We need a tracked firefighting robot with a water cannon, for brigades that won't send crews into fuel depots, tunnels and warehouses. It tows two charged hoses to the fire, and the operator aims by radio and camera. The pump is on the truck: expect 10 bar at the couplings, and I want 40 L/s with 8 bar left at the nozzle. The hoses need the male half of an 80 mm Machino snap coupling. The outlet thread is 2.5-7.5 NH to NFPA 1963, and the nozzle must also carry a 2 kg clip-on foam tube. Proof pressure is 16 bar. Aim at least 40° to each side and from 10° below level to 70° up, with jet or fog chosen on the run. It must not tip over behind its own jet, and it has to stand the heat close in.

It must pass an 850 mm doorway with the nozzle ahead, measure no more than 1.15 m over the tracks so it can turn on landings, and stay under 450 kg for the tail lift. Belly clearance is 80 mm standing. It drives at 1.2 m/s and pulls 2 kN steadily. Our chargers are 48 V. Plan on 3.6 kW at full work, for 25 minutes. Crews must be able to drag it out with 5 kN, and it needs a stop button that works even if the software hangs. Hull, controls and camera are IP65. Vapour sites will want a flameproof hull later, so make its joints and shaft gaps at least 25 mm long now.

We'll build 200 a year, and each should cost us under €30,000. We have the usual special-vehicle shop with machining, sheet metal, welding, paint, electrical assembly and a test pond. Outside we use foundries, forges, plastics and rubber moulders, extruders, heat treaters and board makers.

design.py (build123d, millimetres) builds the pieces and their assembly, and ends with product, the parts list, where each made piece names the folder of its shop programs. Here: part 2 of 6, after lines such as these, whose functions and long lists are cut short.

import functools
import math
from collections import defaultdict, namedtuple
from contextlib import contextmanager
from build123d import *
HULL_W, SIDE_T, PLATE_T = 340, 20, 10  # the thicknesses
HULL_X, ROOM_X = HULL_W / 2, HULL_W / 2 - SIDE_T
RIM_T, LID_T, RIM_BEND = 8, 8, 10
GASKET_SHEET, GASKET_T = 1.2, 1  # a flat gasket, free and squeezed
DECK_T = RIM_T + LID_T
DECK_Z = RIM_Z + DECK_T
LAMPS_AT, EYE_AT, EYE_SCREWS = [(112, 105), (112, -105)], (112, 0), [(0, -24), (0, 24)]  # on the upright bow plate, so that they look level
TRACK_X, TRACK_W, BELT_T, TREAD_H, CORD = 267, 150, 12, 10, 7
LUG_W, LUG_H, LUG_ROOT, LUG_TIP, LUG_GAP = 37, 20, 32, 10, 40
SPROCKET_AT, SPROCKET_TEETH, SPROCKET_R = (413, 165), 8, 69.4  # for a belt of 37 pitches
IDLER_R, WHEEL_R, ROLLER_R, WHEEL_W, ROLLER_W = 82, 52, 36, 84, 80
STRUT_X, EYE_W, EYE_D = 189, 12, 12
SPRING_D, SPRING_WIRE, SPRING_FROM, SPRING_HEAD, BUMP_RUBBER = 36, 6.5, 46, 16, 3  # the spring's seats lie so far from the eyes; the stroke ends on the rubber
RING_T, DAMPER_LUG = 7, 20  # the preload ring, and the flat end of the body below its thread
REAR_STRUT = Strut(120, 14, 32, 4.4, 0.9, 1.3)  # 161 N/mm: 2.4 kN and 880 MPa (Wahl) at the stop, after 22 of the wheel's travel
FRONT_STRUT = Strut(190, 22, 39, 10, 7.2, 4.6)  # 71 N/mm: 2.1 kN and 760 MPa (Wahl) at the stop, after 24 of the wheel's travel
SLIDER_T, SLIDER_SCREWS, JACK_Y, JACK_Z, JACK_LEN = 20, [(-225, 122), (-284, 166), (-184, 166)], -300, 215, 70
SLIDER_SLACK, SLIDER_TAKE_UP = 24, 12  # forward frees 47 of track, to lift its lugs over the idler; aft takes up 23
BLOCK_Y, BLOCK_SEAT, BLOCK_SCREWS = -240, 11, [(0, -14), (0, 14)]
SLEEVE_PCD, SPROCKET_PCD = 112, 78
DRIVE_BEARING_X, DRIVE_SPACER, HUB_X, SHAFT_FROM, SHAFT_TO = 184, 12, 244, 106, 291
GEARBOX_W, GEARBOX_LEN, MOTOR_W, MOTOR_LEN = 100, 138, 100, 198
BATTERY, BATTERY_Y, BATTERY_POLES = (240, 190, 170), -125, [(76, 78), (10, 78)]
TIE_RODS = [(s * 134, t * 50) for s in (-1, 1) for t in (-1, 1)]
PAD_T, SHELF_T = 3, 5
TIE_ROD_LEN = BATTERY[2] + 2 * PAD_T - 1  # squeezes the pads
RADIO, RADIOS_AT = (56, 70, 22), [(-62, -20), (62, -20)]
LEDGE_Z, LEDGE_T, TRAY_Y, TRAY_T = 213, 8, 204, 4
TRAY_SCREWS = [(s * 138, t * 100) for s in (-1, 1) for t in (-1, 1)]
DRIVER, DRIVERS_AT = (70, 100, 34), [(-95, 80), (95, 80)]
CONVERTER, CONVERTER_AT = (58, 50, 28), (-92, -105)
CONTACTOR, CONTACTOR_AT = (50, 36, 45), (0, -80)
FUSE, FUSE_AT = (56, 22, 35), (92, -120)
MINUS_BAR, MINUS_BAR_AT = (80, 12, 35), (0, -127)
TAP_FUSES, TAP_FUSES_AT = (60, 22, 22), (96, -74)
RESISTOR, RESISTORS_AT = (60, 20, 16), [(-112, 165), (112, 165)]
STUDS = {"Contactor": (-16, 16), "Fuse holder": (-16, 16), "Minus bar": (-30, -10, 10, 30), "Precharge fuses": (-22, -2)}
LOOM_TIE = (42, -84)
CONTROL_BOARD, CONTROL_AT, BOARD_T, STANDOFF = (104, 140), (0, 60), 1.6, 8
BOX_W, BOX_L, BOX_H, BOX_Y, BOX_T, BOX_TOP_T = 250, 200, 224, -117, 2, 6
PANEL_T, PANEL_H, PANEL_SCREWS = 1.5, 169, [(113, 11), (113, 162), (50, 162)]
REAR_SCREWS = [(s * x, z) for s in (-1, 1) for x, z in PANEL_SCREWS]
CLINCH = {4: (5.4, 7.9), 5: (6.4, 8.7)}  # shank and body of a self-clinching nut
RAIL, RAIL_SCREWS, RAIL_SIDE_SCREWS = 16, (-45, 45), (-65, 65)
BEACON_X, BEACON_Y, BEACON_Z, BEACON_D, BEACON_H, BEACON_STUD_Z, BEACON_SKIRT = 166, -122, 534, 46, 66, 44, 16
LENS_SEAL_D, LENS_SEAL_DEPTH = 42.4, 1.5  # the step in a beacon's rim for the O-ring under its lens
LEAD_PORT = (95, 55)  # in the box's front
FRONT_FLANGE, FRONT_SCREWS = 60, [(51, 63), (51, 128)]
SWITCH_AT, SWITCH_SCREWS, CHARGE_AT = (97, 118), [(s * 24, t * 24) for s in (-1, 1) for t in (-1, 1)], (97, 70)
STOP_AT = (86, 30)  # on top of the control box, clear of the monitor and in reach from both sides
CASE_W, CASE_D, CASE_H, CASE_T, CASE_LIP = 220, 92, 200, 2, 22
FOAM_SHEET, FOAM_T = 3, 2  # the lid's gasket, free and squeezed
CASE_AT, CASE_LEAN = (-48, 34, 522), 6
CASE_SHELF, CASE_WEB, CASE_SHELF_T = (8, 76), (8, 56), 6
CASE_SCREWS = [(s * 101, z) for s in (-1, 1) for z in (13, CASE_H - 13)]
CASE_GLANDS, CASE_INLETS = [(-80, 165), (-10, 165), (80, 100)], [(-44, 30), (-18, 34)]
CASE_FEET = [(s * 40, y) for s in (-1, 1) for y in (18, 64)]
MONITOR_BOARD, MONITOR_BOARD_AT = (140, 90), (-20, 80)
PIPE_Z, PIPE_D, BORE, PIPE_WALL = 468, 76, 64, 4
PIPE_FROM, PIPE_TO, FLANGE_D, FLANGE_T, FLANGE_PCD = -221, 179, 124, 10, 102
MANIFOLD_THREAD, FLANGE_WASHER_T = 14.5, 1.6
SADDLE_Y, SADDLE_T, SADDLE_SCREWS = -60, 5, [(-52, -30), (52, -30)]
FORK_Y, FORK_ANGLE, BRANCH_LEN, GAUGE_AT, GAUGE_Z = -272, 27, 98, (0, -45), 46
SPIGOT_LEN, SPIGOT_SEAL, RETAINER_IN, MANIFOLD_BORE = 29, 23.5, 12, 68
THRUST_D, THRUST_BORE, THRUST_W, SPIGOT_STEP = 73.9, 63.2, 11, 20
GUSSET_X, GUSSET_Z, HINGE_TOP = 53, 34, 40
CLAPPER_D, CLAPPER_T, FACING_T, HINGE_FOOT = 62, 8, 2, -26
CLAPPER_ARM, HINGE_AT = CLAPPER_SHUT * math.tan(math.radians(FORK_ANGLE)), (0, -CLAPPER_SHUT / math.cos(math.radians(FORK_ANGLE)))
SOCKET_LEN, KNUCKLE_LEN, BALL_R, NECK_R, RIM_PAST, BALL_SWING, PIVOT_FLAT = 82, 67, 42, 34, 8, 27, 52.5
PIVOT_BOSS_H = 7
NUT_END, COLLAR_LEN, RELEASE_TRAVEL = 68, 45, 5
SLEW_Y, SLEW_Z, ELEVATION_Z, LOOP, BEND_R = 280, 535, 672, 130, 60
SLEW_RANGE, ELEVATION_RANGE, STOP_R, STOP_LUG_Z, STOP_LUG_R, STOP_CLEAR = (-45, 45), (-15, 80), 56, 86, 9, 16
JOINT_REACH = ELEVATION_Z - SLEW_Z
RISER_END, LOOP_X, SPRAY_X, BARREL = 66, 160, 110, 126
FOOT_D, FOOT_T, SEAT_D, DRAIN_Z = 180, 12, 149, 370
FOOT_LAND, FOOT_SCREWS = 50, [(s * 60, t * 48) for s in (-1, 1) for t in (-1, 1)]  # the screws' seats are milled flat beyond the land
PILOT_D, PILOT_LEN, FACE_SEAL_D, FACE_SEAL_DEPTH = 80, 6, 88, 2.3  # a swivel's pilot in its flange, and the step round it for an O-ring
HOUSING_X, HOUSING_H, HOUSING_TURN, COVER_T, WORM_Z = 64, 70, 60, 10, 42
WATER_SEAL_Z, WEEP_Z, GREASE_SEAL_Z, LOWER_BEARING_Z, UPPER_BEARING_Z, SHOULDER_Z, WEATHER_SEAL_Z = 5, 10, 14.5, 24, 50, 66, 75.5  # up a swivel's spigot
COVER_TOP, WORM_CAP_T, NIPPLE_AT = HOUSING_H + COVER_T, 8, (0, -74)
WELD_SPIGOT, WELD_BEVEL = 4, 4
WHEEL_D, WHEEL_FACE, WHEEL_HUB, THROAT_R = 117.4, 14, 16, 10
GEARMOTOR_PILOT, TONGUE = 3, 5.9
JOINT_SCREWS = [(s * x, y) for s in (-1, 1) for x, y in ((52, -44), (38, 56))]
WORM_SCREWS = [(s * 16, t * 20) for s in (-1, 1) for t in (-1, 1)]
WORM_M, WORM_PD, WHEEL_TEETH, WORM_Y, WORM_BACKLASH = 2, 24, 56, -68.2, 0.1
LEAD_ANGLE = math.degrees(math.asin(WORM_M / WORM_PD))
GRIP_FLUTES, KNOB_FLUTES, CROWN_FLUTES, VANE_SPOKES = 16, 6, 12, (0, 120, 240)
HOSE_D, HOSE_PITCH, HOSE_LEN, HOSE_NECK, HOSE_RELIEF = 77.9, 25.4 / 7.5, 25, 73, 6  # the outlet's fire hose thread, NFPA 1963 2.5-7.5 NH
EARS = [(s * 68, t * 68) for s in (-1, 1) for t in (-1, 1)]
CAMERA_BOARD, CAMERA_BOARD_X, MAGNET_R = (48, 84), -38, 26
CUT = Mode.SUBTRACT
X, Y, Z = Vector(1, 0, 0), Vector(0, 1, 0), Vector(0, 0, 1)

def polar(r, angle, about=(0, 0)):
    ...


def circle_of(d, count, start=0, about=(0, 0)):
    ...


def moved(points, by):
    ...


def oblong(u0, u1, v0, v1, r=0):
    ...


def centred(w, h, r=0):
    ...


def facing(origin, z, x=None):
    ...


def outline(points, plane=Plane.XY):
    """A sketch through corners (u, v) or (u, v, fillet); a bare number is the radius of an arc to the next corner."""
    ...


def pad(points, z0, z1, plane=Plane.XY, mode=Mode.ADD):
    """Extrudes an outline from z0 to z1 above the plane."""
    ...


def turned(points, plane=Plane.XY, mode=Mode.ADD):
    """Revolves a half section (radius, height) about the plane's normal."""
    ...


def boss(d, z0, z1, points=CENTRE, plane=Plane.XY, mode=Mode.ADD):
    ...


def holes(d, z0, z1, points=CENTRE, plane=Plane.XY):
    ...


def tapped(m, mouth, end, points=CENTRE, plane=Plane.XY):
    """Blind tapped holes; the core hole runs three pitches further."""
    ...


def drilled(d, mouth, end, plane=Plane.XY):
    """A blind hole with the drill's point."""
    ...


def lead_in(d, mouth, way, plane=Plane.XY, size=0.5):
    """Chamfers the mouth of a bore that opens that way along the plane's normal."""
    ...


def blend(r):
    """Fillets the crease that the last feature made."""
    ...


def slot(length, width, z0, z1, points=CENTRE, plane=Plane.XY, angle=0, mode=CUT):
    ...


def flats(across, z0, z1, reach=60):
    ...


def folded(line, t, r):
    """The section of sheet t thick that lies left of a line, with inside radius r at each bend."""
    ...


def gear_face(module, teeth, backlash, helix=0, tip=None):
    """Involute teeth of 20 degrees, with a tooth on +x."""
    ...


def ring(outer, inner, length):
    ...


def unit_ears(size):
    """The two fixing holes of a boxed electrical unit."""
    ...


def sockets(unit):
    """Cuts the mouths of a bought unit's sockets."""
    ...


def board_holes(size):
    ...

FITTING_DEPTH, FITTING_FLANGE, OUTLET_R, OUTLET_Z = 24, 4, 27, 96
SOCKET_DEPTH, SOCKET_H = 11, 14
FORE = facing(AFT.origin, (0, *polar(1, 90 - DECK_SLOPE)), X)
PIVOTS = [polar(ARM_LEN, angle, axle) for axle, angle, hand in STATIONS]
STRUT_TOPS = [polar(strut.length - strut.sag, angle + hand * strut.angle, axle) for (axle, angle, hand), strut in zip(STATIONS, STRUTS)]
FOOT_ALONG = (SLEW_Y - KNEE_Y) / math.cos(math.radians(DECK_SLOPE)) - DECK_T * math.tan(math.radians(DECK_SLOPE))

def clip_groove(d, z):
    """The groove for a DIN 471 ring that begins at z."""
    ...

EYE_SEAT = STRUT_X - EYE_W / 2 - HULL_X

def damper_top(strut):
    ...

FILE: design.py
def make_damper_rod(strut):
    eye, piston, r = strut.length, damper_top(strut) - 9, SPRING_D / 2 - 1
    seat, neck = eye - SPRING_HEAD, eye - SPRING_HEAD + 3
    with BuildPart() as p:  # drawn right out
        turned([(0, piston), (7.45, piston), (7.45, piston + 5), (4, piston + 5), (4, seat), (r, seat), (r, neck), (0, neck)])
        pad([(10, eye), -10, (0, eye + 10), -10, (-10, eye), (-9, neck), (9, neck)], 0.2 - EYE_W / 2, EYE_W / 2 - 0.2, Plane.YZ)
        holes(EYE_D, -EYE_W, EYE_W, [(0, eye)], Plane.YZ)
    return p.part


def make_preload_ring():  # M20 x 1
    with BuildPart() as p:
        add(ring(SPRING_D, 20, RING_T))
        for angle in range(0, 360, 90):  # for a tommy bar
            drilled(3, SPRING_D / 2 + 0.5, SPRING_D / 2 - 4, facing((0, 0, RING_T / 2), (*polar(1, angle), 0)))
    return p.part


def spring_length(strut):
    """Under the robot's weight."""
    return strut.length - SPRING_HEAD - SPRING_FROM - strut.sag


def make_strut_spring():
    return ring(SPRING_D, SPRING_D - 2 * SPRING_WIRE, spring_length(REAR_STRUT))


def make_front_spring():  # a longer coil of the same wire, under the heavier bow
    return ring(SPRING_D, SPRING_D - 2 * SPRING_WIRE, spring_length(FRONT_STRUT))


def tension_slider():
    """Carries the idler's arm and its strut."""
    (y, z), ear, heel = STRUT_TOPS[0], 12, -321
    pad([(heel - 5, 102, 6), (-200, 102, 6), (-200, 138, 10), (-160, 150, 6), (-160, 186, 6), (JACK_Y + 20, 186, 6), (JACK_Y + 20, 238, 3), (JACK_Y, 238, 3), (JACK_Y, z + ear, 3),
         (y - ear, z + ear, 11.5), (y - ear, z - ear, 11.5), (heel, z - ear, 4), (heel, 158, 10), (heel - 5, 146, 10)], 0, SLIDER_T)
    pad(oblong(y - ear, heel, z - 2 * ear, z + ear), EYE_SEAT, SLIDER_T, mode=CUT)
    slot(SLIDER_SLACK + SLIDER_TAKE_UP + 10.5, 10.5, 0, SLIDER_T, moved(SLIDER_SCREWS, ((SLIDER_TAKE_UP - SLIDER_SLACK) / 2, 0)))
    holes(16, 0, SLIDER_T, PIVOTS[:1])
    holes(14, 0, SLIDER_T, STRUT_TOPS[:1])
    holes(8, JACK_Y, JACK_Y + 20, [(JACK_Z, SLIDER_T / 2)], Plane.YZ)


def make_tension_slider():
    with BuildPart() as p:
        tension_slider()
    return p.part


def make_left_slider():
    with BuildPart() as p:
        tension_slider()
        mirror(about=Plane.XY, mode=Mode.REPLACE)
    return p.part


def make_tension_block():  # the jack screw bears on it
    with BuildPart() as p:
        pad(centred(20, 50), 0, SLIDER_T)
        holes(9, 0, SLIDER_T, BLOCK_SCREWS)
        holes(14, BLOCK_SEAT, SLIDER_T, BLOCK_SCREWS)
    return p.part


# ======== Track drive: z is the distance from the robot's centre plane

OUTER_BEARING_X = DRIVE_BEARING_X + 18 + DRIVE_SPACER
GEAR_KEY_X, SPROCKET_KEY_X = 128, 267
STAR_ROOT = SPROCKET_R - LUG_H - 1
STAR_FLANK = [(STAR_ROOT, 9.5, 3), (59, 13.3, 20), (SPROCKET_R, 13, 2)]  # radius, degrees from the gap's middle, fillet: 0.6 clear of the lugs' way in and out


def make_drive_sleeve():
    clip = OUTER_BEARING_X + 18
    with BuildPart() as p:  # the flame path is 33 long, with 0.1 of radial gap; the flange is bedded in liquid gasket
        turned([(23.1, ROOM_X), (34.4, ROOM_X), (34.97, ROOM_X + 1), (34.97, HULL_X), (64, HULL_X), (64, HULL_X + 9), (63, HULL_X + 10), (48, HULL_X + 10),
                (48, HUB_X - 2), (47, HUB_X - 1), (40.5, HUB_X - 1), (40, HUB_X - 2), (40, clip + 2.65), (41.75, clip + 2.65), (41.75, clip), (40, clip),
                (40, DRIVE_BEARING_X), (35, DRIVE_BEARING_X), (35, DRIVE_BEARING_X - 1), (23.1, DRIVE_BEARING_X - 1)])
        holes(9, HULL_X, HULL_X + 10, circle_of(SLEEVE_PCD, 4, 45))
    return p.part


def make_drive_shaft():
    with BuildPart() as p:
        turned([(0, SHAFT_FROM), (14, SHAFT_FROM), (15, SHAFT_FROM + 1), (15, ROOM_X), (23, ROOM_X), (23, DRIVE_BEARING_X), (20, DRIVE_BEARING_X),
                (20, SHAFT_TO - 1), (19, SHAFT_TO), (0, SHAFT_TO)])
        slot(32, 8, 11, 16, [(0, GEAR_KEY_X)], Plane.YZ, 90)  # DIN 6885 keyways
        slot(40, 12, 15, 21, [(0, SPROCKET_KEY_X)], Plane.YZ, 90)
        tapped(12, SHAFT_TO, SHAFT_TO - 24)
    return p.part


def make_drive_spacer():
    return ring(50, 40.1, DRIVE_SPACER)


def make_bearing_spacer():
    return ring(79.8, 70, DRIVE_SPACER)


def sprocket_drum(way, web):
    """The half section of a drum beside the star, on which the belt lies."""
    return [(r, TRACK_X + way * z) for r, z in [(STAR_ROOT, 10), (STAR_ROOT, LUG_GAP / 2), (SPROCKET_R - 1, LUG_GAP / 2), (SPROCKET_R, LUG_GAP / 2 + 1), (SPROCKET_R, WHEEL_W / 2 - 2),
                                                (SPROCKET_R - 2, WHEEL_W / 2), (SPROCKET_R - 8, WHEEL_W / 2), (SPROCKET_R - 11, abs(web - TRACK_X))]]


def make_sprocket_hub():
    with BuildPart() as p:
        turned([(20.5, HUB_X), (20.03, HUB_X + 0.5), (20.03, SHAFT_TO + 1), (29, SHAFT_TO + 1), (29.97, SHAFT_TO), (29.97, TRACK_X - 10), *sprocket_drum(-1, HUB_X)])
        pad(oblong(0, 23.3, -6, 6), HUB_X, SHAFT_TO + 1, mode=CUT)
        holes(10, HUB_X, TRACK_X - 10, circle_of(SPROCKET_PCD, 4, 22.5))
    return p.part


def make_sprocket_star():
    points = []
    for k in range(SPROCKET_TEETH):
        gap = 360 * k / SPROCKET_TEETH
        points += [(*polar(r, gap + s * angle), corner) for s in (-1, 1) for r, angle, corner in STAR_FLANK[::s]] + [-SPROCKET_R]
    with BuildPart() as p:
        pad(points, TRACK_X - 10, TRACK_X + 10)
        holes(60.4, TRACK_X - 10, TRACK_X + 10)
        holes(11, TRACK_X - 10, TRACK_X + 10, circle_of(SPROCKET_PCD, 4, 22.5))
    return p.part


def make_sprocket_rim():
    with BuildPart() as p:
        turned([(30, SHAFT_TO + 1), (30, TRACK_X + 10), *sprocket_drum(1, SHAFT_TO + 1)])
        holes(11, TRACK_X + 10, SHAFT_TO + 1, circle_of(SPROCKET_PCD, 4, 22.5))
    return p.part


def make_shaft_washer():
    return ring(56, 13, 6)


MOTOR_X = ROOM_X - GEARBOX_LEN + GEARBOX_W / 2
MOTOR_SCREWS, MOTOR_PILOT = circle_of(115, 4, 45), 95  # IEC 60072 flange FF115
GEARBOX_INPUT = facing((GEARBOX_W / 2, 0, MOTOR_X), X, Y)


def make_gearbox():
    w = GEARBOX_W / 2
    case = [(-w, -w, 18), (w, -w, 3), (w, w, 3), (-w, w, 18)]
    with BuildPart() as p:  # the motor stands on +x
        pad(case, ROOM_X - 16, ROOM_X)
        boss(90, MOTOR_X, ROOM_X - 16)
        pad(case, ROOM_X - GEARBOX_LEN, MOTOR_X + GEARBOX_W / 2)
        holes(50.2, SHAFT_FROM - 3, ROOM_X)
        holes(8, ROOM_X - 16, ROOM_X, circle_of(SLEEVE_PCD, 4, 45))
        holes(20.2, MOTOR_X - 15.2, ROOM_X)
        holes(MOTOR_PILOT + 0.05, -3.5, 0, plane=GEARBOX_INPUT)
        holes(34.2, -39.6, -4.9, plane=GEARBOX_INPUT)
        holes(27, -5, 0, plane=GEARBOX_INPUT)
        holes(8, -18, 0, MOTOR_SCREWS, GEARBOX_INPUT)
    return p.part


def make_gearbox_output():
    with BuildPart() as p:
        boss(50, SHAFT_FROM - 2.8, ROOM_X - 0.5)
        boss(20, MOTOR_X - 15, SHAFT_FROM)
        holes(30.02, SHAFT_FROM - 1, ROOM_X)
        pad(oblong(0, 18.3, -4, 4), SHAFT_FROM - 1, ROOM_X, mode=CUT)
    return p.part


def make_gearbox_input():
    with BuildPart() as p:
        boss(34, -39.5, -5)
        holes(19.02, -36, -5)
        pad(oblong(0, 12.3, -3, 3), -36, -5, mode=CUT)
    return p.part


def make_drive_rotor():
    with BuildPart() as p:
        boss(19, -35, 100)
        slot(25, 6, 0, 12, [(0, -20)], Plane.YZ, 90, Mode.ADD)
    return p.part


def make_drive_motor():
    with BuildPart() as p:  # flange, stator, brake and encoder cap
        boss(MOTOR_PILOT, -3, 0)
        pad(centred(MOTOR_W, MOTOR_W, 6), 0, MOTOR_LEN - 60)
        holes(26, 10, MOTOR_LEN, circle_of(126, 4, 45))
        holes(9, 0, 10, MOTOR_SCREWS)
        boss(MOTOR_W - 4, MOTOR_LEN - 60, MOTOR_LEN - 22)
        boss(74, MOTOR_LEN - 22, MOTOR_LEN)
        pad(centred(48, 18, 4), 20, 42, facing((0, 0, MOTOR_LEN - 11), X, Y))  # cable outlet
        holes(19.1, -3, 100.1)
    return p.part


# ======== Electrics in the hull

def make_battery():
    with BuildPart() as p:
        pad(centred(*BATTERY[:2], 8), 0, BATTERY[2])
        boss(6, BATTERY[2], BATTERY[2] + 12, BATTERY_POLES)
        pad(centred(120, 60, 8), BATTERY[2] - 25, BATTERY[2], mode=CUT)
        boss(10, -60, 60, [(0, BATTERY[2] - 6)], Plane.YZ)  # sunk handle
        sockets("Battery")
    return p.part


def make_battery_pad():
    with BuildPart() as p:
        pad(centred(BATTERY[0] - 10, 120, 8), 0, PAD_T)
    return p.part


def make_battery_stop():
    x, y = BATTERY[0] / 2 + 0.3, BATTERY[1] / 2 + 0.3
    half = [(x, y, 8), (x, y - 25), (x + 12, y - 25), (x + 12, y + 12, 12)]
    with BuildPart() as p:
        pad(half + [(-u, *rest) for u, *rest in reversed(half)], 0, PLATE_T)
    return p.part


def make_tie_rod():
    length = TIE_ROD_LEN
    with BuildPart() as p:
        turned([(0, -PLATE_T), (3.2, -PLATE_T), (4, 0.8 - PLATE_T), (4, -2), (3.1, -2), (3.1, 0), (10, 0), (10, length), (0, length)])
        flats(17, length - 10, length)
        tapped(6, length, length - 14)
    return p.part


def make_battery_clamp():  # also the radios' shelf
    with BuildPart() as p:
        pad(oblong(-146, 146, -75, 62, 6), 0, SHELF_T)
        holes(6.6, 0, SHELF_T, TIE_RODS)
        holes(4, 0, SHELF_T, [ear for at in RADIOS_AT for ear in moved(unit_ears(RADIO), at)])
    return p.part


TRAY_UNITS = [("Servo driver", DRIVER, DRIVERS_AT[0]), ("Servo driver", DRIVER, DRIVERS_AT[1]), ("Converter", CONVERTER, CONVERTER_AT),
              ("Contactor", CONTACTOR, CONTACTOR_AT), ("Fuse holder", FUSE, FUSE_AT), ("Minus bar", MINUS_BAR, MINUS_BAR_AT),
              ("Precharge fuses", TAP_FUSES, TAP_FUSES_AT), *(("Brake resistor", RESISTOR, at) for at in RESISTORS_AT)]


def make_tray():
    with BuildPart() as p:
        pad(oblong(-146, 146, -144, 188, 6), 0, TRAY_T)
        for s in (-1, 1):
            pad(oblong(s * 36, s * 92, -44, -12, 10), 0, TRAY_T, mode=CUT)  # for the motor cables
            holes(5, 0, TRAY_T, circle_of(12, 2, about=(s * LOOM_TIE[0], LOOM_TIE[1])))  # for a cable tie
        holes(5.5, 0, TRAY_T, TRAY_SCREWS)
        holes(4, 0, TRAY_T, [ear for name, size, at in TRAY_UNITS for ear in moved(unit_ears(size), at)])
        holes(4.2, 0, TRAY_T, moved(board_holes(CONTROL_BOARD), CONTROL_AT))
    return p.part


UNIT_EAR_T = 5


def boxed_unit(name, size, fins=0):
    w, length, h = size
    with BuildPart() as p:
        pad(centred(w, length, 3), 0, h)
        pad(centred(min(w, 30), length + 22, 3), 0, UNIT_EAR_T)
        holes(4.5, 0, UNIT_EAR_T, unit_ears(size))
        for k in range(fins):
            x = (k - (fins - 1) / 2) * 8
            pad(oblong(x - 2, x + 2, 0, length / 2), h - 5, h, mode=CUT)
        if name in STUDS:
            boss(6, h, h + 12, [(x, 0) for x in STUDS[name]])
        sockets(name)
    return p.part


def bare_board(size):
    with BuildPart() as p:
        pad(centred(*size), 0, BOARD_T)
        holes(3.2, 0, BOARD_T, board_holes(size))
    return p.part


def make_control_board():
    return bare_board(CONTROL_BOARD)


def make_monitor_board():
    return bare_board(MONITOR_BOARD)


def make_camera_board():
    return bare_board(CAMERA_BOARD)


def panel_fitting(head):
    """A sealed fitting on an M24 x 1.5 barrel."""
    turned([(0, -FITTING_DEPTH), (11, -FITTING_DEPTH), (11, -10), (12, -10), (12, 0), *head])


def make_headlamp():
    with BuildPart() as p:
        panel_fitting([(23, 0), (23, 8), (21, 10), (19, 10), (19, 7), -70, (0, 9.5)])
    return p.part


def make_driving_camera():  # two screws through its flange keep the view level; an O-ring seals it
    with BuildPart() as p:
        turned([(0, -FITTING_DEPTH), (11, -FITTING_DEPTH), (11, 0), (17, 0), (17, 10), (12, 10), (10, 8), (0, 8)])
        slot(62, 36, 0, FITTING_FLANGE, angle=90, mode=Mode.ADD)
        turned(oblong(12.6, 15.4, 0, 1.5), mode=CUT)
        holes(4.5, 0, FITTING_FLANGE, EYE_SCREWS)
    return p.part


def make_breather():
    with BuildPart() as p:
        turned([(0, -10), (4, -10), (4, 3), (6.5, 3), (6.5, 8, 2), (0, 8)])
        pad(hexagon(14), 0, 3)
    return p.part


def make_stop_button():
    with BuildPart() as p:
        panel_fitting([(15, 0), (15, 12), (9, 12), (9, 20), (20, 20), (20, 27), -45, (0, 32)])
    return p.part


def make_main_switch():
    with BuildPart() as p:
        boss(41, -FITTING_DEPTH, 14)
        pad(centred(60, 60, 6), 0, FITTING_FLANGE)
        pad(centred(10, 46, 3), 14, 28)
        turned(oblong(22.6, 25.4, 0, 1.5), mode=CUT)
        holes(4.5, 0, FITTING_FLANGE, SWITCH_SCREWS)
    return p.part


def make_charging_socket():
    with BuildPart() as p:
        panel_fitting([(16, 0), (16, 4), (14, 4), (14, 18, 2), (0, 18)])
    return p.part


def make_deck_socket():  # M12 x 1, IEC 61076-2, potted, on an M16 x 1.5 barrel with its O-ring
    with BuildPart() as p:
        boss(16, -SOCKET_DEPTH, 0)
        pad(hexagon(19), 0, 4)
        boss(15, 4, SOCKET_H)
        holes(12.2, SOCKET_H - 9, SOCKET_H)
        boss(8, SOCKET_H - 9, SOCKET_H - 0.5)
    return p.part


def make_grommet(hole, wall, bore):
    with BuildPart() as p:
        turned([(bore / 2, -2), (hole / 2 + 2, -2), (hole / 2 + 2, 0), (hole / 2, 0), (hole / 2, wall), (hole / 2 + 2, wall), (hole / 2 + 2, wall + 2), (bore / 2, wall + 2)])
    return p.part


# ======== Camera box, beacons, whips and the monitor's control box

PIPE_UP, WALL_H = PIPE_Z - DECK_Z, BOX_H - BOX_TOP_T
WALL_LINE = [(s * BOX_W / 2, t * BOX_L / 2) for s, t in ((-1, 1), (-1, -1), (1, -1), (1, 1))]


def make_box_wall():
    w, l = BOX_W / 2, BOX_L / 2
    with BuildPart() as p:
        pad(folded(WALL_LINE, BOX_T, BOX_T), 0, WALL_H)
        pad([(-102, 0), (102, 0), (102, 156, 4), (-102, 156, 4)], l - BOX_T, l, Plane.XZ, CUT)
        holes(CLINCH[4][0], l - BOX_T, l, REAR_SCREWS, Plane.XZ)
        holes(4.5, -w, w, [(y, RAIL / 2) for y in RAIL_SIDE_SCREWS] + FRONT_SCREWS, Plane.YZ)
        holes(9, -w, w, [(BEACON_Y - BOX_Y, BEACON_Z + BEACON_STUD_Z - DECK_Z)], Plane.YZ)
    return p.part


FRONT_LINE = [(s * (BOX_W / 2 - BOX_T), BOX_L / 2 - back) for s, back in ((1, FRONT_FLANGE), (1, 0), (-1, 0), (-1, FRONT_FLANGE))]


def make_box_front():  # its flanges are screwed to the wall, above the rails
    r, l = PIPE_D / 2 + 2, BOX_L / 2
    with BuildPart() as p:
        pad(folded(FRONT_LINE, BOX_T, BOX_T), 0, WALL_H - 0.5)
        pad(oblong(0, l - 18, 0, RAIL + 2), -BOX_W, BOX_W, Plane.YZ, CUT)
        pad([(-r, 0), (-r, PIPE_UP), r, (0, PIPE_UP + r), r, (r, PIPE_UP), (r, 0)], -l, BOX_T - l, Plane.XZ, CUT)
        holes(16, -l, BOX_T - l, [(s * LEAD_PORT[0], LEAD_PORT[1]) for s in (-1, 1)], Plane.XZ)
        holes(CLINCH[4][0], -BOX_W, BOX_W, FRONT_SCREWS, Plane.YZ)
    return p.part


def make_box_top():
    with BuildPart() as p:
        pad(centred(BOX_W, BOX_L, 2 * BOX_T), 0, BOX_TOP_T)
        holes(146, 0, BOX_TOP_T)
        holes(6, 0, BOX_TOP_T, EARS)
    return p.part


def make_box_rail():
    with BuildPart() as p:
        pad(centred(RAIL, 160), 0, RAIL)
        holes(6.6, 0, RAIL, [(0, y) for y in RAIL_SCREWS])
        holes(4, -RAIL / 2, RAIL / 2, [(y, RAIL / 2) for y in RAIL_SIDE_SCREWS], Plane.YZ)
    return p.part


def rear_panel():
    pad(oblong(0.5, BOX_W / 2 - 4, 2, PANEL_H, 2), 0, PANEL_T)
    holes(FLANGE_D + 4, 0, PANEL_T, [(0, PIPE_UP)])
    holes(4.5, 0, PANEL_T, PANEL_SCREWS)


def make_left_panel():
    with BuildPart() as p:
        rear_panel()
    return p.part


def make_right_panel():
    with BuildPart() as p:
        rear_panel()
        pad([(81, 128, 9), (100, 128, 9), (100, 151, 1), (81, 151, 1)], 0, PANEL_T, mode=CUT)  # for a service lead
    return p.part


def make_beacon_body():
    r = BEACON_D / 2
    with BuildPart() as p:
        turned([(8, BEACON_SKIRT), (16, BEACON_SKIRT), (16, 0), (r - 1, 0), (r, 1), (r, BEACON_H), (19, BEACON_H), (19, BEACON_H - 8), (11, BEACON_H - 8),
                (11, BEACON_SKIRT + 8), (8, BEACON_SKIRT + 8)])
        holes(LENS_SEAL_D, BEACON_H - LENS_SEAL_DEPTH, BEACON_H)
        pad(oblong(r - 1, r, -r, r), BEACON_STUD_Z - 12, BEACON_STUD_Z + 12, mode=CUT)
        holes(8, 0, r, [(0, BEACON_STUD_Z)], Plane.YZ)
    return p.part


def make_beacon_lens():  # M38 x 1; it holds the lamp down
    with BuildPart() as p:
        turned([(16.5, -5), (18.5, -5), (19, -4.5), (19, -1.2), (18.2, -1.2), (18.2, 0), (22, 0), (21, 30, 16), (0, 30), (0, 26), (10, 26), (10, 25), (16.5, 17)])
    return p.part


def make_beacon_lamp():
    with BuildPart() as p:
        turned([(0, 0), (18.5, 0), (18.5, 3), (9, 3), (9, 22), (0, 22)])
        sockets("Beacon lamp")
    return p.part


BEACON_GAP = BEACON_X - BEACON_D / 2 + 1 - BOX_W / 2


def make_beacon_arm():
    with BuildPart() as p:
        turned([(4.25, 0), (14, 0), (14, 5), (12, 7), (8, 7), (8, BEACON_GAP), (4.25, BEACON_GAP)])
    return p.part


WHIP_FOOT = [(0, -20), (3.2, -20), (3.2, -LID_T), (6, -LID_T), (6, 0), (10, 0), (10, 4), (8, 4), (8, 16), (7, 16)]


def make_data_whip():
    with BuildPart() as p:
        turned([*WHIP_FOOT, (7, 60), (7.5, 60), *groove(7.5, 7, 64, 1), *groove(7.5, 7, 69, 1), (7.5, 73), (5, 73), (2.5, 112), (1.3, 112), (1.3, 448), (3.5, 452), (3.5, 467), (4.2, 467), (4.2, 510), (3.5, 510), (3.5, 520), (1.1, 524), (1.1, 815), (2.5, 815), (2.5, 824), (0, 824)])
    return p.part


def make_video_whip():
    with BuildPart() as p:
        turned([*WHIP_FOOT, (7, 95), (4.5, 100), (4.5, 258), (1.5, 262), (1.5, 472), (4, 474), (4, 528), (1.2, 530), (1.2, 712), (4, 712), (4, 720), (0, 720)])
    return p.part


CASE_LINE = [(0, CASE_LIP), (0, 0), (CASE_D, 0), (CASE_D, CASE_H), (0, CASE_H), (0, CASE_H - CASE_LIP)]
CASE_FRONT = facing((0, CASE_D, 0), -Y, X)  # z into the control box


def make_control_box():
    w = CASE_W / 2 - CASE_T
    with BuildPart() as p:
        pad(folded(CASE_LINE, CASE_T, CASE_T), -w, w, Plane.YZ)
        holes(CLINCH[4][0], -CASE_T, 0, CASE_SCREWS, Plane.XZ)
        holes(16.2, 0, CASE_T, CASE_GLANDS, CASE_FRONT)
        holes(4.2, 0, CASE_T, moved(board_holes(MONITOR_BOARD), MONITOR_BOARD_AT), CASE_FRONT)
        holes(6.6, 0, CASE_T, moved(CASE_FEET, (-CASE_AT[0], 0)))
        holes(16.2, 0, CASE_T, CASE_INLETS)
        holes(24.3, CASE_H - CASE_T, CASE_H, [STOP_AT])
    return p.part


def make_control_box_end():
    with BuildPart() as p:
        pad(oblong(0, CASE_D, 0, CASE_H, 2 * CASE_T), 0, CASE_T)
    return p.part


def make_control_box_gasket():
    with BuildPart() as p:
        pad(oblong(-CASE_W / 2, CASE_W / 2, 3, CASE_H - 3, 2), 0, FOAM_SHEET)
        pad(oblong(8 - CASE_W / 2, CASE_W / 2 - 8, CASE_LIP, CASE_H - CASE_LIP, 4), 0, FOAM_SHEET, mode=CUT)
        holes(8.2, 0, FOAM_SHEET, CASE_SCREWS)
    return p.part


def make_control_box_lid():
    with BuildPart() as p:
        pad(oblong(-CASE_W / 2, CASE_W / 2, 1, CASE_H - 1, 2), 0, CASE_T)
        holes(4.5, 0, CASE_T, CASE_SCREWS)
    return p.part


# ======== Main pipe and inlets

FLANGE_SCREWS = circle_of(FLANGE_PCD, 4, 45)


def make_main_pipe():
    return ring(PIPE_D, PIPE_D - 2 * PIPE_WALL, PIPE_TO - PIPE_FROM - 8)


def make_pipe_flange():  # slip-on
    with BuildPart() as p:
        boss(FLANGE_D, 0, FLANGE_T)
        holes(PIPE_D + 0.3, 0, FLANGE_T)
        holes(9, 0, FLANGE_T, FLANGE_SCREWS)
    return p.part


def make_pipe_gasket():
    with BuildPart() as p:
        boss(FLANGE_D, 0, GASKET_SHEET)
        holes(PIPE_D, 0, GASKET_SHEET)
        holes(9, 0, GASKET_SHEET, FLANGE_SCREWS)
    return p.part


SADDLE_LINE, SADDLE_BEND = [(-45, -PIPE_UP), (0, -PIPE_UP), (0, -12)], 7


def make_pipe_saddle():
    with BuildPart() as p:
        pad(folded(SADDLE_LINE, SADDLE_T, SADDLE_BEND), -65, 65, Plane.YZ)
        holes(PIPE_D + 0.2, 0, SADDLE_T, plane=Plane.XZ)
        holes(9, -PIPE_UP, SADDLE_T - PIPE_UP, SADDLE_SCREWS)
    return p.part


CASE_SEAT = facing((0, *CASE_AT[1:]), (0, *polar(1, 90 - CASE_LEAN)), X)


def make_box_shelf():  # carries the control box
    with BuildPart() as p:
        pad(oblong(-52, 52, *CASE_SHELF, 5), -CASE_SHELF_T, 0)
        holes(6, -CASE_SHELF_T, 0, CASE_FEET)
    return p.part


def make_shelf_web():  # between the pipe and the shelf
    top = [tuple(CASE_SEAT.from_local_coords((0, y, -CASE_SHELF_T)))[1:] for y in CASE_WEB]
    with BuildPart() as p:
        pad([(y, PIPE_Z + PIPE_D / 2) for y, z in top] + top[::-1], 0, CASE_SHELF_T)
    return p.part


TRUNK = facing((0, 0, 0), Y, X)
TRUNK_LEN = PIPE_FROM - GASKET_T - FORK_Y
BRANCHES = {s: facing((0, 0, 0), (*polar(1, s * FORK_ANGLE - 90), 0), Z) for s in (-1, 1)}
RETAINERS = [polar(BRANCH_LEN - RETAINER_IN, s * FORK_ANGLE - 90) for s in (-1, 1)]
MANIFOLD_TOP, CHAMBER = 50, TRUNK.offset(HINGE_AT[1] + CLAPPER_ARM)


def manifold_body():
    with BuildPart() as legs:
        for s, branch in BRANCHES.items():
            turned([(0, 0), (39, 0), (39, BRANCH_LEN - 44, 10), (44, BRANCH_LEN - 34, 10), (44, BRANCH_LEN), (0, BRANCH_LEN)], facing(branch.origin, branch.z_dir, branch.y_dir * -s))
        blend(4)
    turned([(0, -30), (30, -30), (50, -8, 20), (52, TRUNK_LEN - 24, 10), (67, TRUNK_LEN - 11, 3), (67, TRUNK_LEN), (0, TRUNK_LEN)], TRUNK)
    add(legs.part)
    blend(5)
    turned([(0, -42), -42, (42, 0), -42, (0, 42)], CHAMBER)
    for x, y in RETAINERS:
        for s in (-1, 1):
            turned([(0, 30), (10.5, 30), (10, MANIFOLD_TOP), (0, MANIFOLD_TOP)], facing((x, y, 0), Z * s, X))
            blend(1.5)
    turned([(0, 20), (16, 20), (15, GAUGE_Z), (0, GAUGE_Z)], Plane((*GAUGE_AT, 0)))
    turned([(0, 14), (11, 14), (10, HINGE_TOP), (0, HINGE_TOP)], Plane((*HINGE_AT, 0)))
    gussets = [(-GUSSET_X, TRUNK_LEN - 8), (-40, 0), (40, 0), (GUSSET_X, TRUNK_LEN - 8)]  # their four corners brace the flange
    extrude(outline(gussets), GUSSET_Z, both=True, taper=1)


def manifold_passage(past=0):
    with BuildPart() as p:
        r = MANIFOLD_BORE / 2
        turned([(0, -22), (26, -22), (42, -5, 14), (42, 14, 14), (r, TRUNK_LEN - 14), (r, TRUNK_LEN + past), (0, TRUNK_LEN + past)], TRUNK)
        for branch in BRANCHES.values():
            boss(MANIFOLD_BORE, 0, BRANCH_LEN + past, plane=branch)
        turned([(0, -36), -36, (36, 0), -36, (0, 36)], CHAMBER)  # the clapper swings through here
        turned([(0, -14), (8, -14), (8.5, 0), (8, 14), (0, 14)], Plane((*HINGE_AT, 0)))
    return p.part


def make_manifold():
    with BuildPart() as p:
        manifold_body()
        add(manifold_passage(), mode=CUT)
        for branch in BRANCHES.values():
            holes(72, BRANCH_LEN - SPIGOT_LEN - 1, BRANCH_LEN, plane=branch)
            holes(74, BRANCH_LEN - SPIGOT_STEP, BRANCH_LEN, plane=branch)  # the O-ring passes the screw holes unsqueezed
            lead_in(72, BRANCH_LEN - SPIGOT_STEP, 1, branch, 0.7)
            lead_in(74, BRANCH_LEN, 1, branch, 0.7)
        tapped(8, TRUNK_LEN, TRUNK_LEN - MANIFOLD_THREAD, FLANGE_SCREWS, TRUNK)
        holes(10, -MANIFOLD_TOP, MANIFOLD_TOP, RETAINERS)
        holes(10, 20, GAUGE_Z, [GAUGE_AT])
        tapped(10, HINGE_TOP, HINGE_TOP - 10, [HINGE_AT])
        drilled(4.1, HINGE_TOP, HINGE_FOOT, Plane((*HINGE_AT, 0)))
        for s in (-1, 1):
            drilled(5, 67, 61, facing((0, TRUNK_LEN - 5, 0), X * s))  # for a hook spanner
    return p.part


def make_clapper():  # with one hose only, the water swings it onto the other inlet's spigot
    r, lug = CLAPPER_D / 2, 13.3
    neck = CLAPPER_ARM - math.sqrt(r * r - lug * lug)
    with BuildPart() as p:
        pad([(-3.8, lug), (-3.8, -lug), (neck, -lug), -r, (CLAPPER_ARM + r, 0), -r, (neck, lug)], -CLAPPER_T / 2, CLAPPER_T / 2)
        holes(4.5, -lug, lug, plane=Plane.XZ)  # loose on its pin, so that the seat takes the load
    return p.part


def make_clapper_facing():
    with BuildPart() as p:
        boss(CLAPPER_D, 0, FACING_T)
    return p.part


def make_gauge_plug():
    with BuildPart() as p:
        turned([(0, -12), (4, -12), (5, -11), (5, -2), (4, -2), (4, 0), (15, 0), (15, 8), (13, 10), (0, 10)])
        flats(27, 2, 10)
    return p.part


def groove(r, root, middle, width):
    return [(r, middle - width / 2), (root, middle - width / 2), (root, middle + width / 2), (r, middle + width / 2)]


def ball_seat(centre):
    """The half section of a socket's rim and its seat for a ball about that height, with the groove for its O-ring."""
    r = BALL_R + 0.3

    def on(drop):
        return math.sqrt(r * r - drop * drop), centre - drop

    return [(54, centre - 12), (54, centre + RIM_PAST - 1), (53, centre + RIM_PAST), (r, centre + RIM_PAST), on(0), r, on(6.5), (44.3, centre - 6.5), (44.3, centre - 11.5),
            on(11.5), r, (28, centre - math.sqrt(r * r - 28 * 28))]


def ball_end():
    """The half section of a ball about the origin, from its mouth to its neck."""
    return [(28, -30), (math.sqrt(BALL_R ** 2 - 30 ** 2), -30), -BALL_R, (NECK_R, math.sqrt(BALL_R ** 2 - NECK_R ** 2), 2)]


def pivot_seats(centre):
    flats(2 * PIVOT_FLAT, centre - 16, centre + RIM_PAST)
    holes(10, -PIVOT_FLAT, PIVOT_FLAT, [(0, centre)], Plane.YZ)

def pivot_holes(plane):
    for s in (-1, 1):
        holes(8.1, s * BALL_R, s * (BALL_R - 10), plane=plane)


def make_inlet_socket():
    r = THRUST_D / 2
    with BuildPart() as p:  # the spigot turns in the manifold: its end is the clapper's seat, one groove takes an O-ring, the other the thrust ring
        turned([(28, -SPIGOT_LEN), (35, -SPIGOT_LEN), (35.95, 2 - SPIGOT_LEN), *groove(35.95, 33.6, -SPIGOT_SEAL, 4), (35.95, 0.5 - SPIGOT_STEP), (r, 0.5 - SPIGOT_STEP),
                *groove(r, THRUST_BORE / 2 - 0.2, -RETAINER_IN, THRUST_W + 0.2), (r, 0.3), (42, 0.3), (44, 2.3), (44, SOCKET_LEN - 28), (48, SOCKET_LEN - 16), *ball_seat(SOCKET_LEN)])
        pivot_seats(SOCKET_LEN)
    return p.part


def make_thrust_half():  # two make a ring, which the dog screws pin in the manifold; its whole face takes the leg's 4 kN of thrust
    r, bore = THRUST_D / 2, THRUST_BORE / 2
    with BuildPart() as p:
        pad([(0, -r), -r, (r, 0), -r, (0, r), (0, bore), bore, (bore, 0), bore, (0, -bore)], -THRUST_W / 2, THRUST_W / 2)
        holes(7.1, 0, r, plane=Plane.YZ)
    return p.part


def make_inlet_knuckle():
    with BuildPart() as p:
        turned([*ball_end(), (NECK_R, 30.5, 2), -56, (47.5, KNUCKLE_LEN - 16), *ball_seat(KNUCKLE_LEN)])
        pivot_seats(KNUCKLE_LEN)
        pivot_holes(Plane.XZ)
    return p.part


def make_inlet_ball():
    with BuildPart() as p:  # fluted grip, and M76 x 2 for the coupling
        turned([*ball_end(), (NECK_R, 32, 2), (45, 32), (47, 34), (47, NUT_END), (36.5, NUT_END), (36.5, NUT_END + 4), (38, NUT_END + 4), (38, NUT_END + 17),
                (37, NUT_END + 18), (28, NUT_END + 18)])
        holes(13, 32, NUT_END, circle_of(104, GRIP_FLUTES))
        pivot_holes(Plane.XZ)
    return p.part


def make_pivot_boss():
    with BuildPart() as p:
        turned([(5.25, 0), (13, 0), (12, PIVOT_BOSS_H - 1), (11, PIVOT_BOSS_H), (5.25, PIVOT_BOSS_H)])
    return p.part


PIVOT_SCREW = [(0, -26.5), (3.5, -26.5), (3.98, -26), (3.98, -17.5), (5, -16.5), (5, -3), (4, -3), (4, 0), (9.5, 0), (9.5, 4), (8.4, 5), (0, 5)]


def make_pivot_screw():
    with BuildPart() as p:
        turned(PIVOT_SCREW)
        pad(hexagon(17), PIVOT_SCREW[0][1], PIVOT_SCREW[-1][1], mode=Mode.INTERSECT)
    return p.part


def make_coupling_collar():
    with BuildPart() as p:
        turned([(39, 0), (48, 0), (49, 1), (49, 26), (47, 28), (43, 28), (43, 31), (45, 31), (45, 41), (42, 44), (42, COLLAR_LEN), (37, COLLAR_LEN), (37, 30), (38.5, 30), (38.5, 26),
                (31, 26), (31, 20), (39.5, 20), (39.5, 16), (38, 16), (38, 1)])
        for s in (-1, 1):
            holes(8.5, s * 49, s * 45, [(0, 13)], Plane.YZ)  # for a hook spanner
    return p.part


def make_coupling_washer():
    return ring(75, 62, 2.5)


def make_coupling_nose():  # 80 mm Machino snap coupling, male half
    with BuildPart() as p:
        turned([(33, 28), (36, 28), (37, 29), (37, COLLAR_LEN - 4), (35.5, COLLAR_LEN - 4), (35.5, COLLAR_LEN), (38, COLLAR_LEN), (38, 84), (40.75, 84), (40.75, 102, 2), (34.5, 102), (33, 96)])
    return p.part


def make_release_ring():
    with BuildPart() as p:
        turned([(38.1, 0), (51, 0, 1), (51, 3.5, 1), (40.75, 3.5, 2), (40.75, 29), (39, 34), (38.1, 34)])  # its taper lifts the hose's claws
    return p.part


# ======== Monitor: slew and elevation are two like worm-driven swivels

FOOT = facing(FORE.from_local_coords((0, FOOT_ALONG, DECK_T)) - Vector(0, SLEW_Y, PIPE_Z), FORE.z_dir, X)
BASE_INLET = facing((0, 0, 0), -Y, X)
BASE_REACH, BASE_RISE = SLEW_Y - PIPE_TO - GASKET_T, SLEW_Z - PIPE_Z
DRAIN = facing((0, 0, DRAIN_Z - PIPE_Z), -X, Y)


def cast_flange(d, face, way, plane):
    """A flange whose face is at that height and looks that way; its back has draft."""
    turned([(0, face), (d / 2, face), (d / 2, face - way * 12, 2), (30, face - way * 18), (0, face - way * 18)], plane)
    blend(4)


def swivel_seat(face):
    """Cuts the recess that centres a gear housing, which is screwed down metal to metal."""
    holes(PILOT_D, -PILOT_LEN - 0.5, 0, plane=face)
    holes(FACE_SEAL_D, -FACE_SEAL_DEPTH, 0, plane=face)
    lead_in(PILOT_D, -FACE_SEAL_DEPTH, 1, face, 0.3)


def monitor_base_body():
    boss(86, FOOT.origin.Z + 8, BASE_RISE)
    boss(PIPE_D, 0, BASE_REACH, plane=BASE_INLET)
    blend(6)
    cast_flange(SEAT_D, BASE_RISE, 1, Plane.XY)
    cast_flange(FLANGE_D, BASE_REACH, 1, BASE_INLET)
    cast_flange(FOOT_D, 0, -1, FOOT)
    turned([(0, 0), (13, 0), (11, 48), (0, 48)], DRAIN)
    blend(2)
    foot_flats()


def foot_flats():
    flats(SEAT_D, FOOT.origin.Z - 30, FOOT.origin.Z + 40)


def monitor_base_passage(past=0, mode=CUT):
    sump = DRAIN.origin.Z - 14
    turned([(0, sump), (35, sump, 6), (35, BASE_RISE + past), (0, BASE_RISE + past)], mode=mode)
    boss(BORE, 0, BASE_REACH + past, plane=BASE_INLET, mode=mode)


def make_monitor_base():
    with BuildPart() as p:
        monitor_base_body()
        monitor_base_passage()
        swivel_seat(Plane.XY.offset(BASE_RISE))
        holes(6, BASE_RISE - 16, BASE_RISE, JOINT_SCREWS)
        holes(8, BASE_REACH - 16, BASE_REACH, FLANGE_SCREWS, BASE_INLET)
        for s in (-1, 1):
            pad(oblong(s * FOOT_LAND, s * FOOT_D, -FOOT_D, FOOT_D), FOOT_T - 1, FOOT_T + 7, FOOT, CUT)
        holes(11, 0, FOOT_T, FOOT_SCREWS, FOOT)
        holes(10, 0, 48, plane=DRAIN)
    return p.part


def make_drain_plug():
    with BuildPart() as p:
        turned([(0, -13), (4, -13), (5, -12), (5, -3), (4, -3), (4, 0), (11, 0), (11, 17), (9, 19), (0, 19)])
        flats(19, 9, 19)
    return p.part


ELBOW_END, CLIP_R = facing((0, 0, JOINT_REACH), X, Y), PIPE_D / 2 + 7
ELBOW_CLIP = facing((BEND_R, 0, JOINT_REACH - BEND_R), Z - X, Z + X).offset(BEND_R + CLIP_R)


def elbow_run(d, start, end, mode=Mode.ADD):
    """A round section up the joint's axis from start, round the bend and along +x to end."""
    with BuildLine(Plane.XZ) as path:
        FilletPolyline((0, start), (0, JOINT_REACH), (end, JOINT_REACH), radius=BEND_R)
    with BuildSketch(Plane.XY.offset(start)) as section:
        Circle(d / 2)
    sweep(section.sketch, path.line, mode=mode)


def elbow_body(end):
    """With a collar over the bearings, a lug that meets the stops, and a seat for a cable clip."""
    elbow_run(PIPE_D, 1, end)
    turned([(0, SHOULDER_Z), (42.5, SHOULDER_Z), (42.5, COVER_TOP + 3), (35, COVER_TOP + 10), (0, COVER_TOP + 10)])
    turned([(0, 33), (STOP_LUG_R, 33), (STOP_LUG_R, 59, 3), (0, 60)], facing((0, 0, STOP_LUG_Z), -X, Y))
    turned([(0, -11), (15, -11), (10.5, -3, 3), (10, 0), (0, 0)], ELBOW_CLIP)
    blend(4)


SPIGOT_GROOVES = [(35.9, 33.6, WATER_SEAL_Z, 4), (37.5, 35.2, GREASE_SEAL_Z, 4), (40.5, 38.15, WEATHER_SEAL_Z, 4)]


def elbow_spigot():
    """Cuts the spigot: grooves for three O-rings and a DIN 471 circlip, the bearings' seat, and the worm wheel's keyway."""
    water, grease, weather = (groove(*sizes) for sizes in SPIGOT_GROOVES)
    turned([(64, 1), (35.4, 1), (35.9, 1.5), *water, (35.9, WEEP_Z), (37.5, WEEP_Z), *grease, *clip_groove(75, LOWER_BEARING_Z - 2.65), (37.5, SHOULDER_Z),
            (40.5, SHOULDER_Z), *weather, (40.5, COVER_TOP + 1), (64, COVER_TOP + 1)], mode=CUT)
    slot(14, 6, -40, -34, [(0, WORM_Z)], Plane.YZ, 90)


WELD_FACE = facing((RISER_END, 0, 0), X, Y)


def weld_spigot(plane, play, mode):
    """Centres the return bend on the riser, clocks it by a flat, and backs the weld's root."""
    r, flat = 33.5 + play, 32.5 + play
    half = math.sqrt(r * r - flat * flat)
    pad([(flat, half, 8), -r, (-r, 0), -r, (flat, -half, 8)], 0, WELD_SPIGOT + 4 * play, plane, mode)


def weld_bevel(plane, way):
    r = PIPE_D / 2
    turned([(r - WELD_BEVEL, 0), (r + 1, 0), (r + 1, way * (WELD_BEVEL + 1))], plane, CUT)


def make_riser_elbow():
    end = ELBOW_END.offset(RISER_END)
    with BuildPart() as p:
        elbow_body(RISER_END)
        weld_spigot(end, 0, Mode.ADD)
        weld_bevel(end, -1)
        tapped(5, 0, -8.5, plane=ELBOW_CLIP)
        elbow_run(BORE - 4, 1, RISER_END + WELD_SPIGOT, CUT)
        elbow_spigot()
    return p.part


OUTLET = ELBOW_END.offset(BARREL)


def make_outlet_elbow():
    r = HOSE_D / 2
    with BuildPart() as p:
        elbow_body(BARREL)
        turned([(0, 0), (HOSE_NECK / 2, 0), (HOSE_NECK / 2, HOSE_RELIEF), (r, HOSE_RELIEF), (r, HOSE_LEN - 2), (r - 2, HOSE_LEN), (0, HOSE_LEN)], OUTLET)
        tapped(5, 0, -8.5, plane=ELBOW_CLIP)
        elbow_run(BORE - 4, 1, BARREL + HOSE_LEN, CUT)
        elbow_spigot()
    return p.part


LOOP_END = facing((0, LOOP, 0), -X, (0, *polar(-1, HOUSING_TURN)))
SPRAY_Z = 48


def loop_run(d, past=0, mode=Mode.ADD):
    with BuildLine() as path:
        Line((RISER_END - past, 0), (LOOP_X, 0))
        ThreePointArc((LOOP_X, 0), (LOOP_X + LOOP / 2, LOOP / 2), (LOOP_X, LOOP))
        Line((LOOP_X, LOOP), (JOINT_REACH - past, LOOP))
    with BuildSketch(Plane.YZ.offset(RISER_END - past)) as section:
        Circle(d / 2)
    sweep(section.sketch, path.line, mode=mode)


def return_bend_body():
    loop_run(PIPE_D)
    cast_flange(SEAT_D, -JOINT_REACH, 1, LOOP_END)
    turned([(0, 0), (21, 0), (19, SPRAY_Z), (0, SPRAY_Z)], Plane((SPRAY_X, 0, 0)))
    blend(4)


def make_return_bend():
    with BuildPart() as p:
        return_bend_body()
        loop_run(BORE - 4, mode=CUT)
        weld_spigot(WELD_FACE, 0.05, CUT)
        weld_bevel(WELD_FACE, 1)
        swivel_seat(LOOP_END.offset(-JOINT_REACH))
        holes(6, -JOINT_REACH - 16, -JOINT_REACH, JOINT_SCREWS, LOOP_END)
        holes(24, 0, SPRAY_Z, [(SPRAY_X, 0)])  # M24 x 1.5
    return p.part


WORM_AXIS, WORM_SEAT, WORM_JOURNAL = facing((0, WORM_Y, WORM_Z), X, Y), 31.98, 12.01  # 32 N7 and 12 k6 for the worm's bearings
HOUSING = [(-HOUSING_X, -92, 3), (HOUSING_X, -92, 3), (HOUSING_X, HOUSING_X, 22), (-HOUSING_X, HOUSING_X, 22)]
HOUSING_BORES = [(72, -PILOT_LEN), (75.2, WEEP_Z - 2), (91, GREASE_SEAL_Z + 4), (95, LOWER_BEARING_Z), (120, LOWER_BEARING_Z + 9)]  # for water seal, grease seal, circlip, bearing and wheel


def make_gear_housing():
    with BuildPart() as p:
        pad(HOUSING, 0, HOUSING_H)
        boss(PILOT_D - 0.06, -PILOT_LEN, 0)
        for d, z in HOUSING_BORES:
            holes(d, z, HOUSING_H)
        for (d, floor), (wider, z) in zip(HOUSING_BORES, [*HOUSING_BORES[1:], (None, HOUSING_H)]):
            lead_in(d, z, 1, size=0.8)
        holes(3, -HOUSING_X, HOUSING_X, [(0, WEEP_Z)], Plane.YZ)  # what passes the water seal weeps out here, short of the bearings
        holes(6, WORM_Z, HOUSING_H, [NIPPLE_AT])
        holes(6.6, 0, HOUSING_H, JOINT_SCREWS)
        holes(WORM_SEAT, -HOUSING_X, HOUSING_X, plane=WORM_AXIS)
        for s in (-1, 1):
            lead_in(WORM_SEAT, s * HOUSING_X, s, WORM_AXIS)
            tapped(4, s * HOUSING_X, s * (HOUSING_X - 10), WORM_SCREWS, WORM_AXIS)
    return p.part


def stop_screws(first, last):
    """Their heads meet the elbow's lug a degree past each end of its range: a backstop for the hand knob."""
    return [polar(-STOP_R, first - STOP_CLEAR), polar(-STOP_R, last + STOP_CLEAR)]


STOP_SCREWS = {"slew": stop_screws(*SLEW_RANGE), "elevation": stop_screws(*(180 + HOUSING_TURN - angle for angle in ELEVATION_RANGE[::-1]))}


def make_housing_cover():  # its 6915 bearing takes the water's 4.1 kN of thrust
    rim = UPPER_BEARING_Z + 1
    with BuildPart() as p:
        pad(centred(2 * HOUSING_X, 2 * HOUSING_X, 22), HOUSING_H, COVER_TOP)
        boss(119.94, rim + 5, HOUSING_H)
        boss(112, rim, rim + 5)
        holes(104.98, rim, SHOULDER_Z)  # 105 M7
        lead_in(104.98, rim, -1, size=1)
        holes(98, SHOULDER_Z, SHOULDER_Z + 1)
        holes(81.2, SHOULDER_Z, COVER_TOP)
        lead_in(81.2, COVER_TOP, 1, size=1)
        tapped(6, COVER_TOP, HOUSING_H + 0.5, STOP_SCREWS["slew"] + STOP_SCREWS["elevation"])
        holes(6.6, HOUSING_H, COVER_TOP, JOINT_SCREWS)
    return p.part


WHEEL_BORE = 75.08
WORM_HALF, WORM_GROOVE = 18, 1.45  # half its length; the groove's width at the root
WORM_ROOT, WORM_FLANK = WORM_PD / 2 - 1.25 * WORM_M, math.tan(math.radians(20))


def wheel_blank():
    rim, face, hub, bore = WHEEL_D / 2, WHEEL_FACE / 2, WHEEL_HUB / 2, WHEEL_BORE / 2
    half = [(bore, hub - 0.5), (bore + 0.5, hub), (41, hub), (41, face), (rim, face), (rim, math.sqrt(THROAT_R ** 2 - (WORM_Y + rim) ** 2))]
    return [*half, -THROAT_R, *((r, -z) for r, z in reversed(half))]


def make_worm_wheel():  # its rim wraps the worm, with which it is run in; the hob feeds across the face at the lead angle, as it can't plunge
    twist = math.degrees(WHEEL_HUB * math.sin(math.radians(LEAD_ANGLE)) / (WORM_M * WHEEL_TEETH / 2))
    teeth = Pos(0, 0, -WHEEL_HUB / 2) * Rot(0, 0, -twist / 2) * gear_face(WORM_M, WHEEL_TEETH, WORM_BACKLASH, LEAD_ANGLE, WHEEL_D / 2 + 0.2)
    with BuildPart() as p:
        add(Solid.extrude_linear_with_rotation(teeth, (0, 0, 0), Z * WHEEL_HUB, twist))
        turned(wheel_blank(), mode=Mode.INTERSECT)
        pad(oblong(0, 40.2, -3, 3), -WHEEL_HUB, WHEEL_HUB, mode=CUT)
    return p.part


def worm_blank():
    tip, seat = WORM_PD / 2 + WORM_M, HOUSING_X - 10
    return [(0, -88), (4.5, -88), (5, -87.5), (5, -HOUSING_X - 1), (WORM_JOURNAL / 2, -HOUSING_X), (WORM_JOURNAL / 2, -seat), (9, -seat), (9, -WORM_HALF), (tip, 3 - WORM_HALF), (tip, WORM_HALF - 3), (9, WORM_HALF),
            (9, seat - GEARMOTOR_PILOT), (WORM_JOURNAL / 2, seat - GEARMOTOR_PILOT), (WORM_JOURNAL / 2, HOUSING_X + 9.5), (5.5, HOUSING_X + 10), (0, HOUSING_X + 10)]
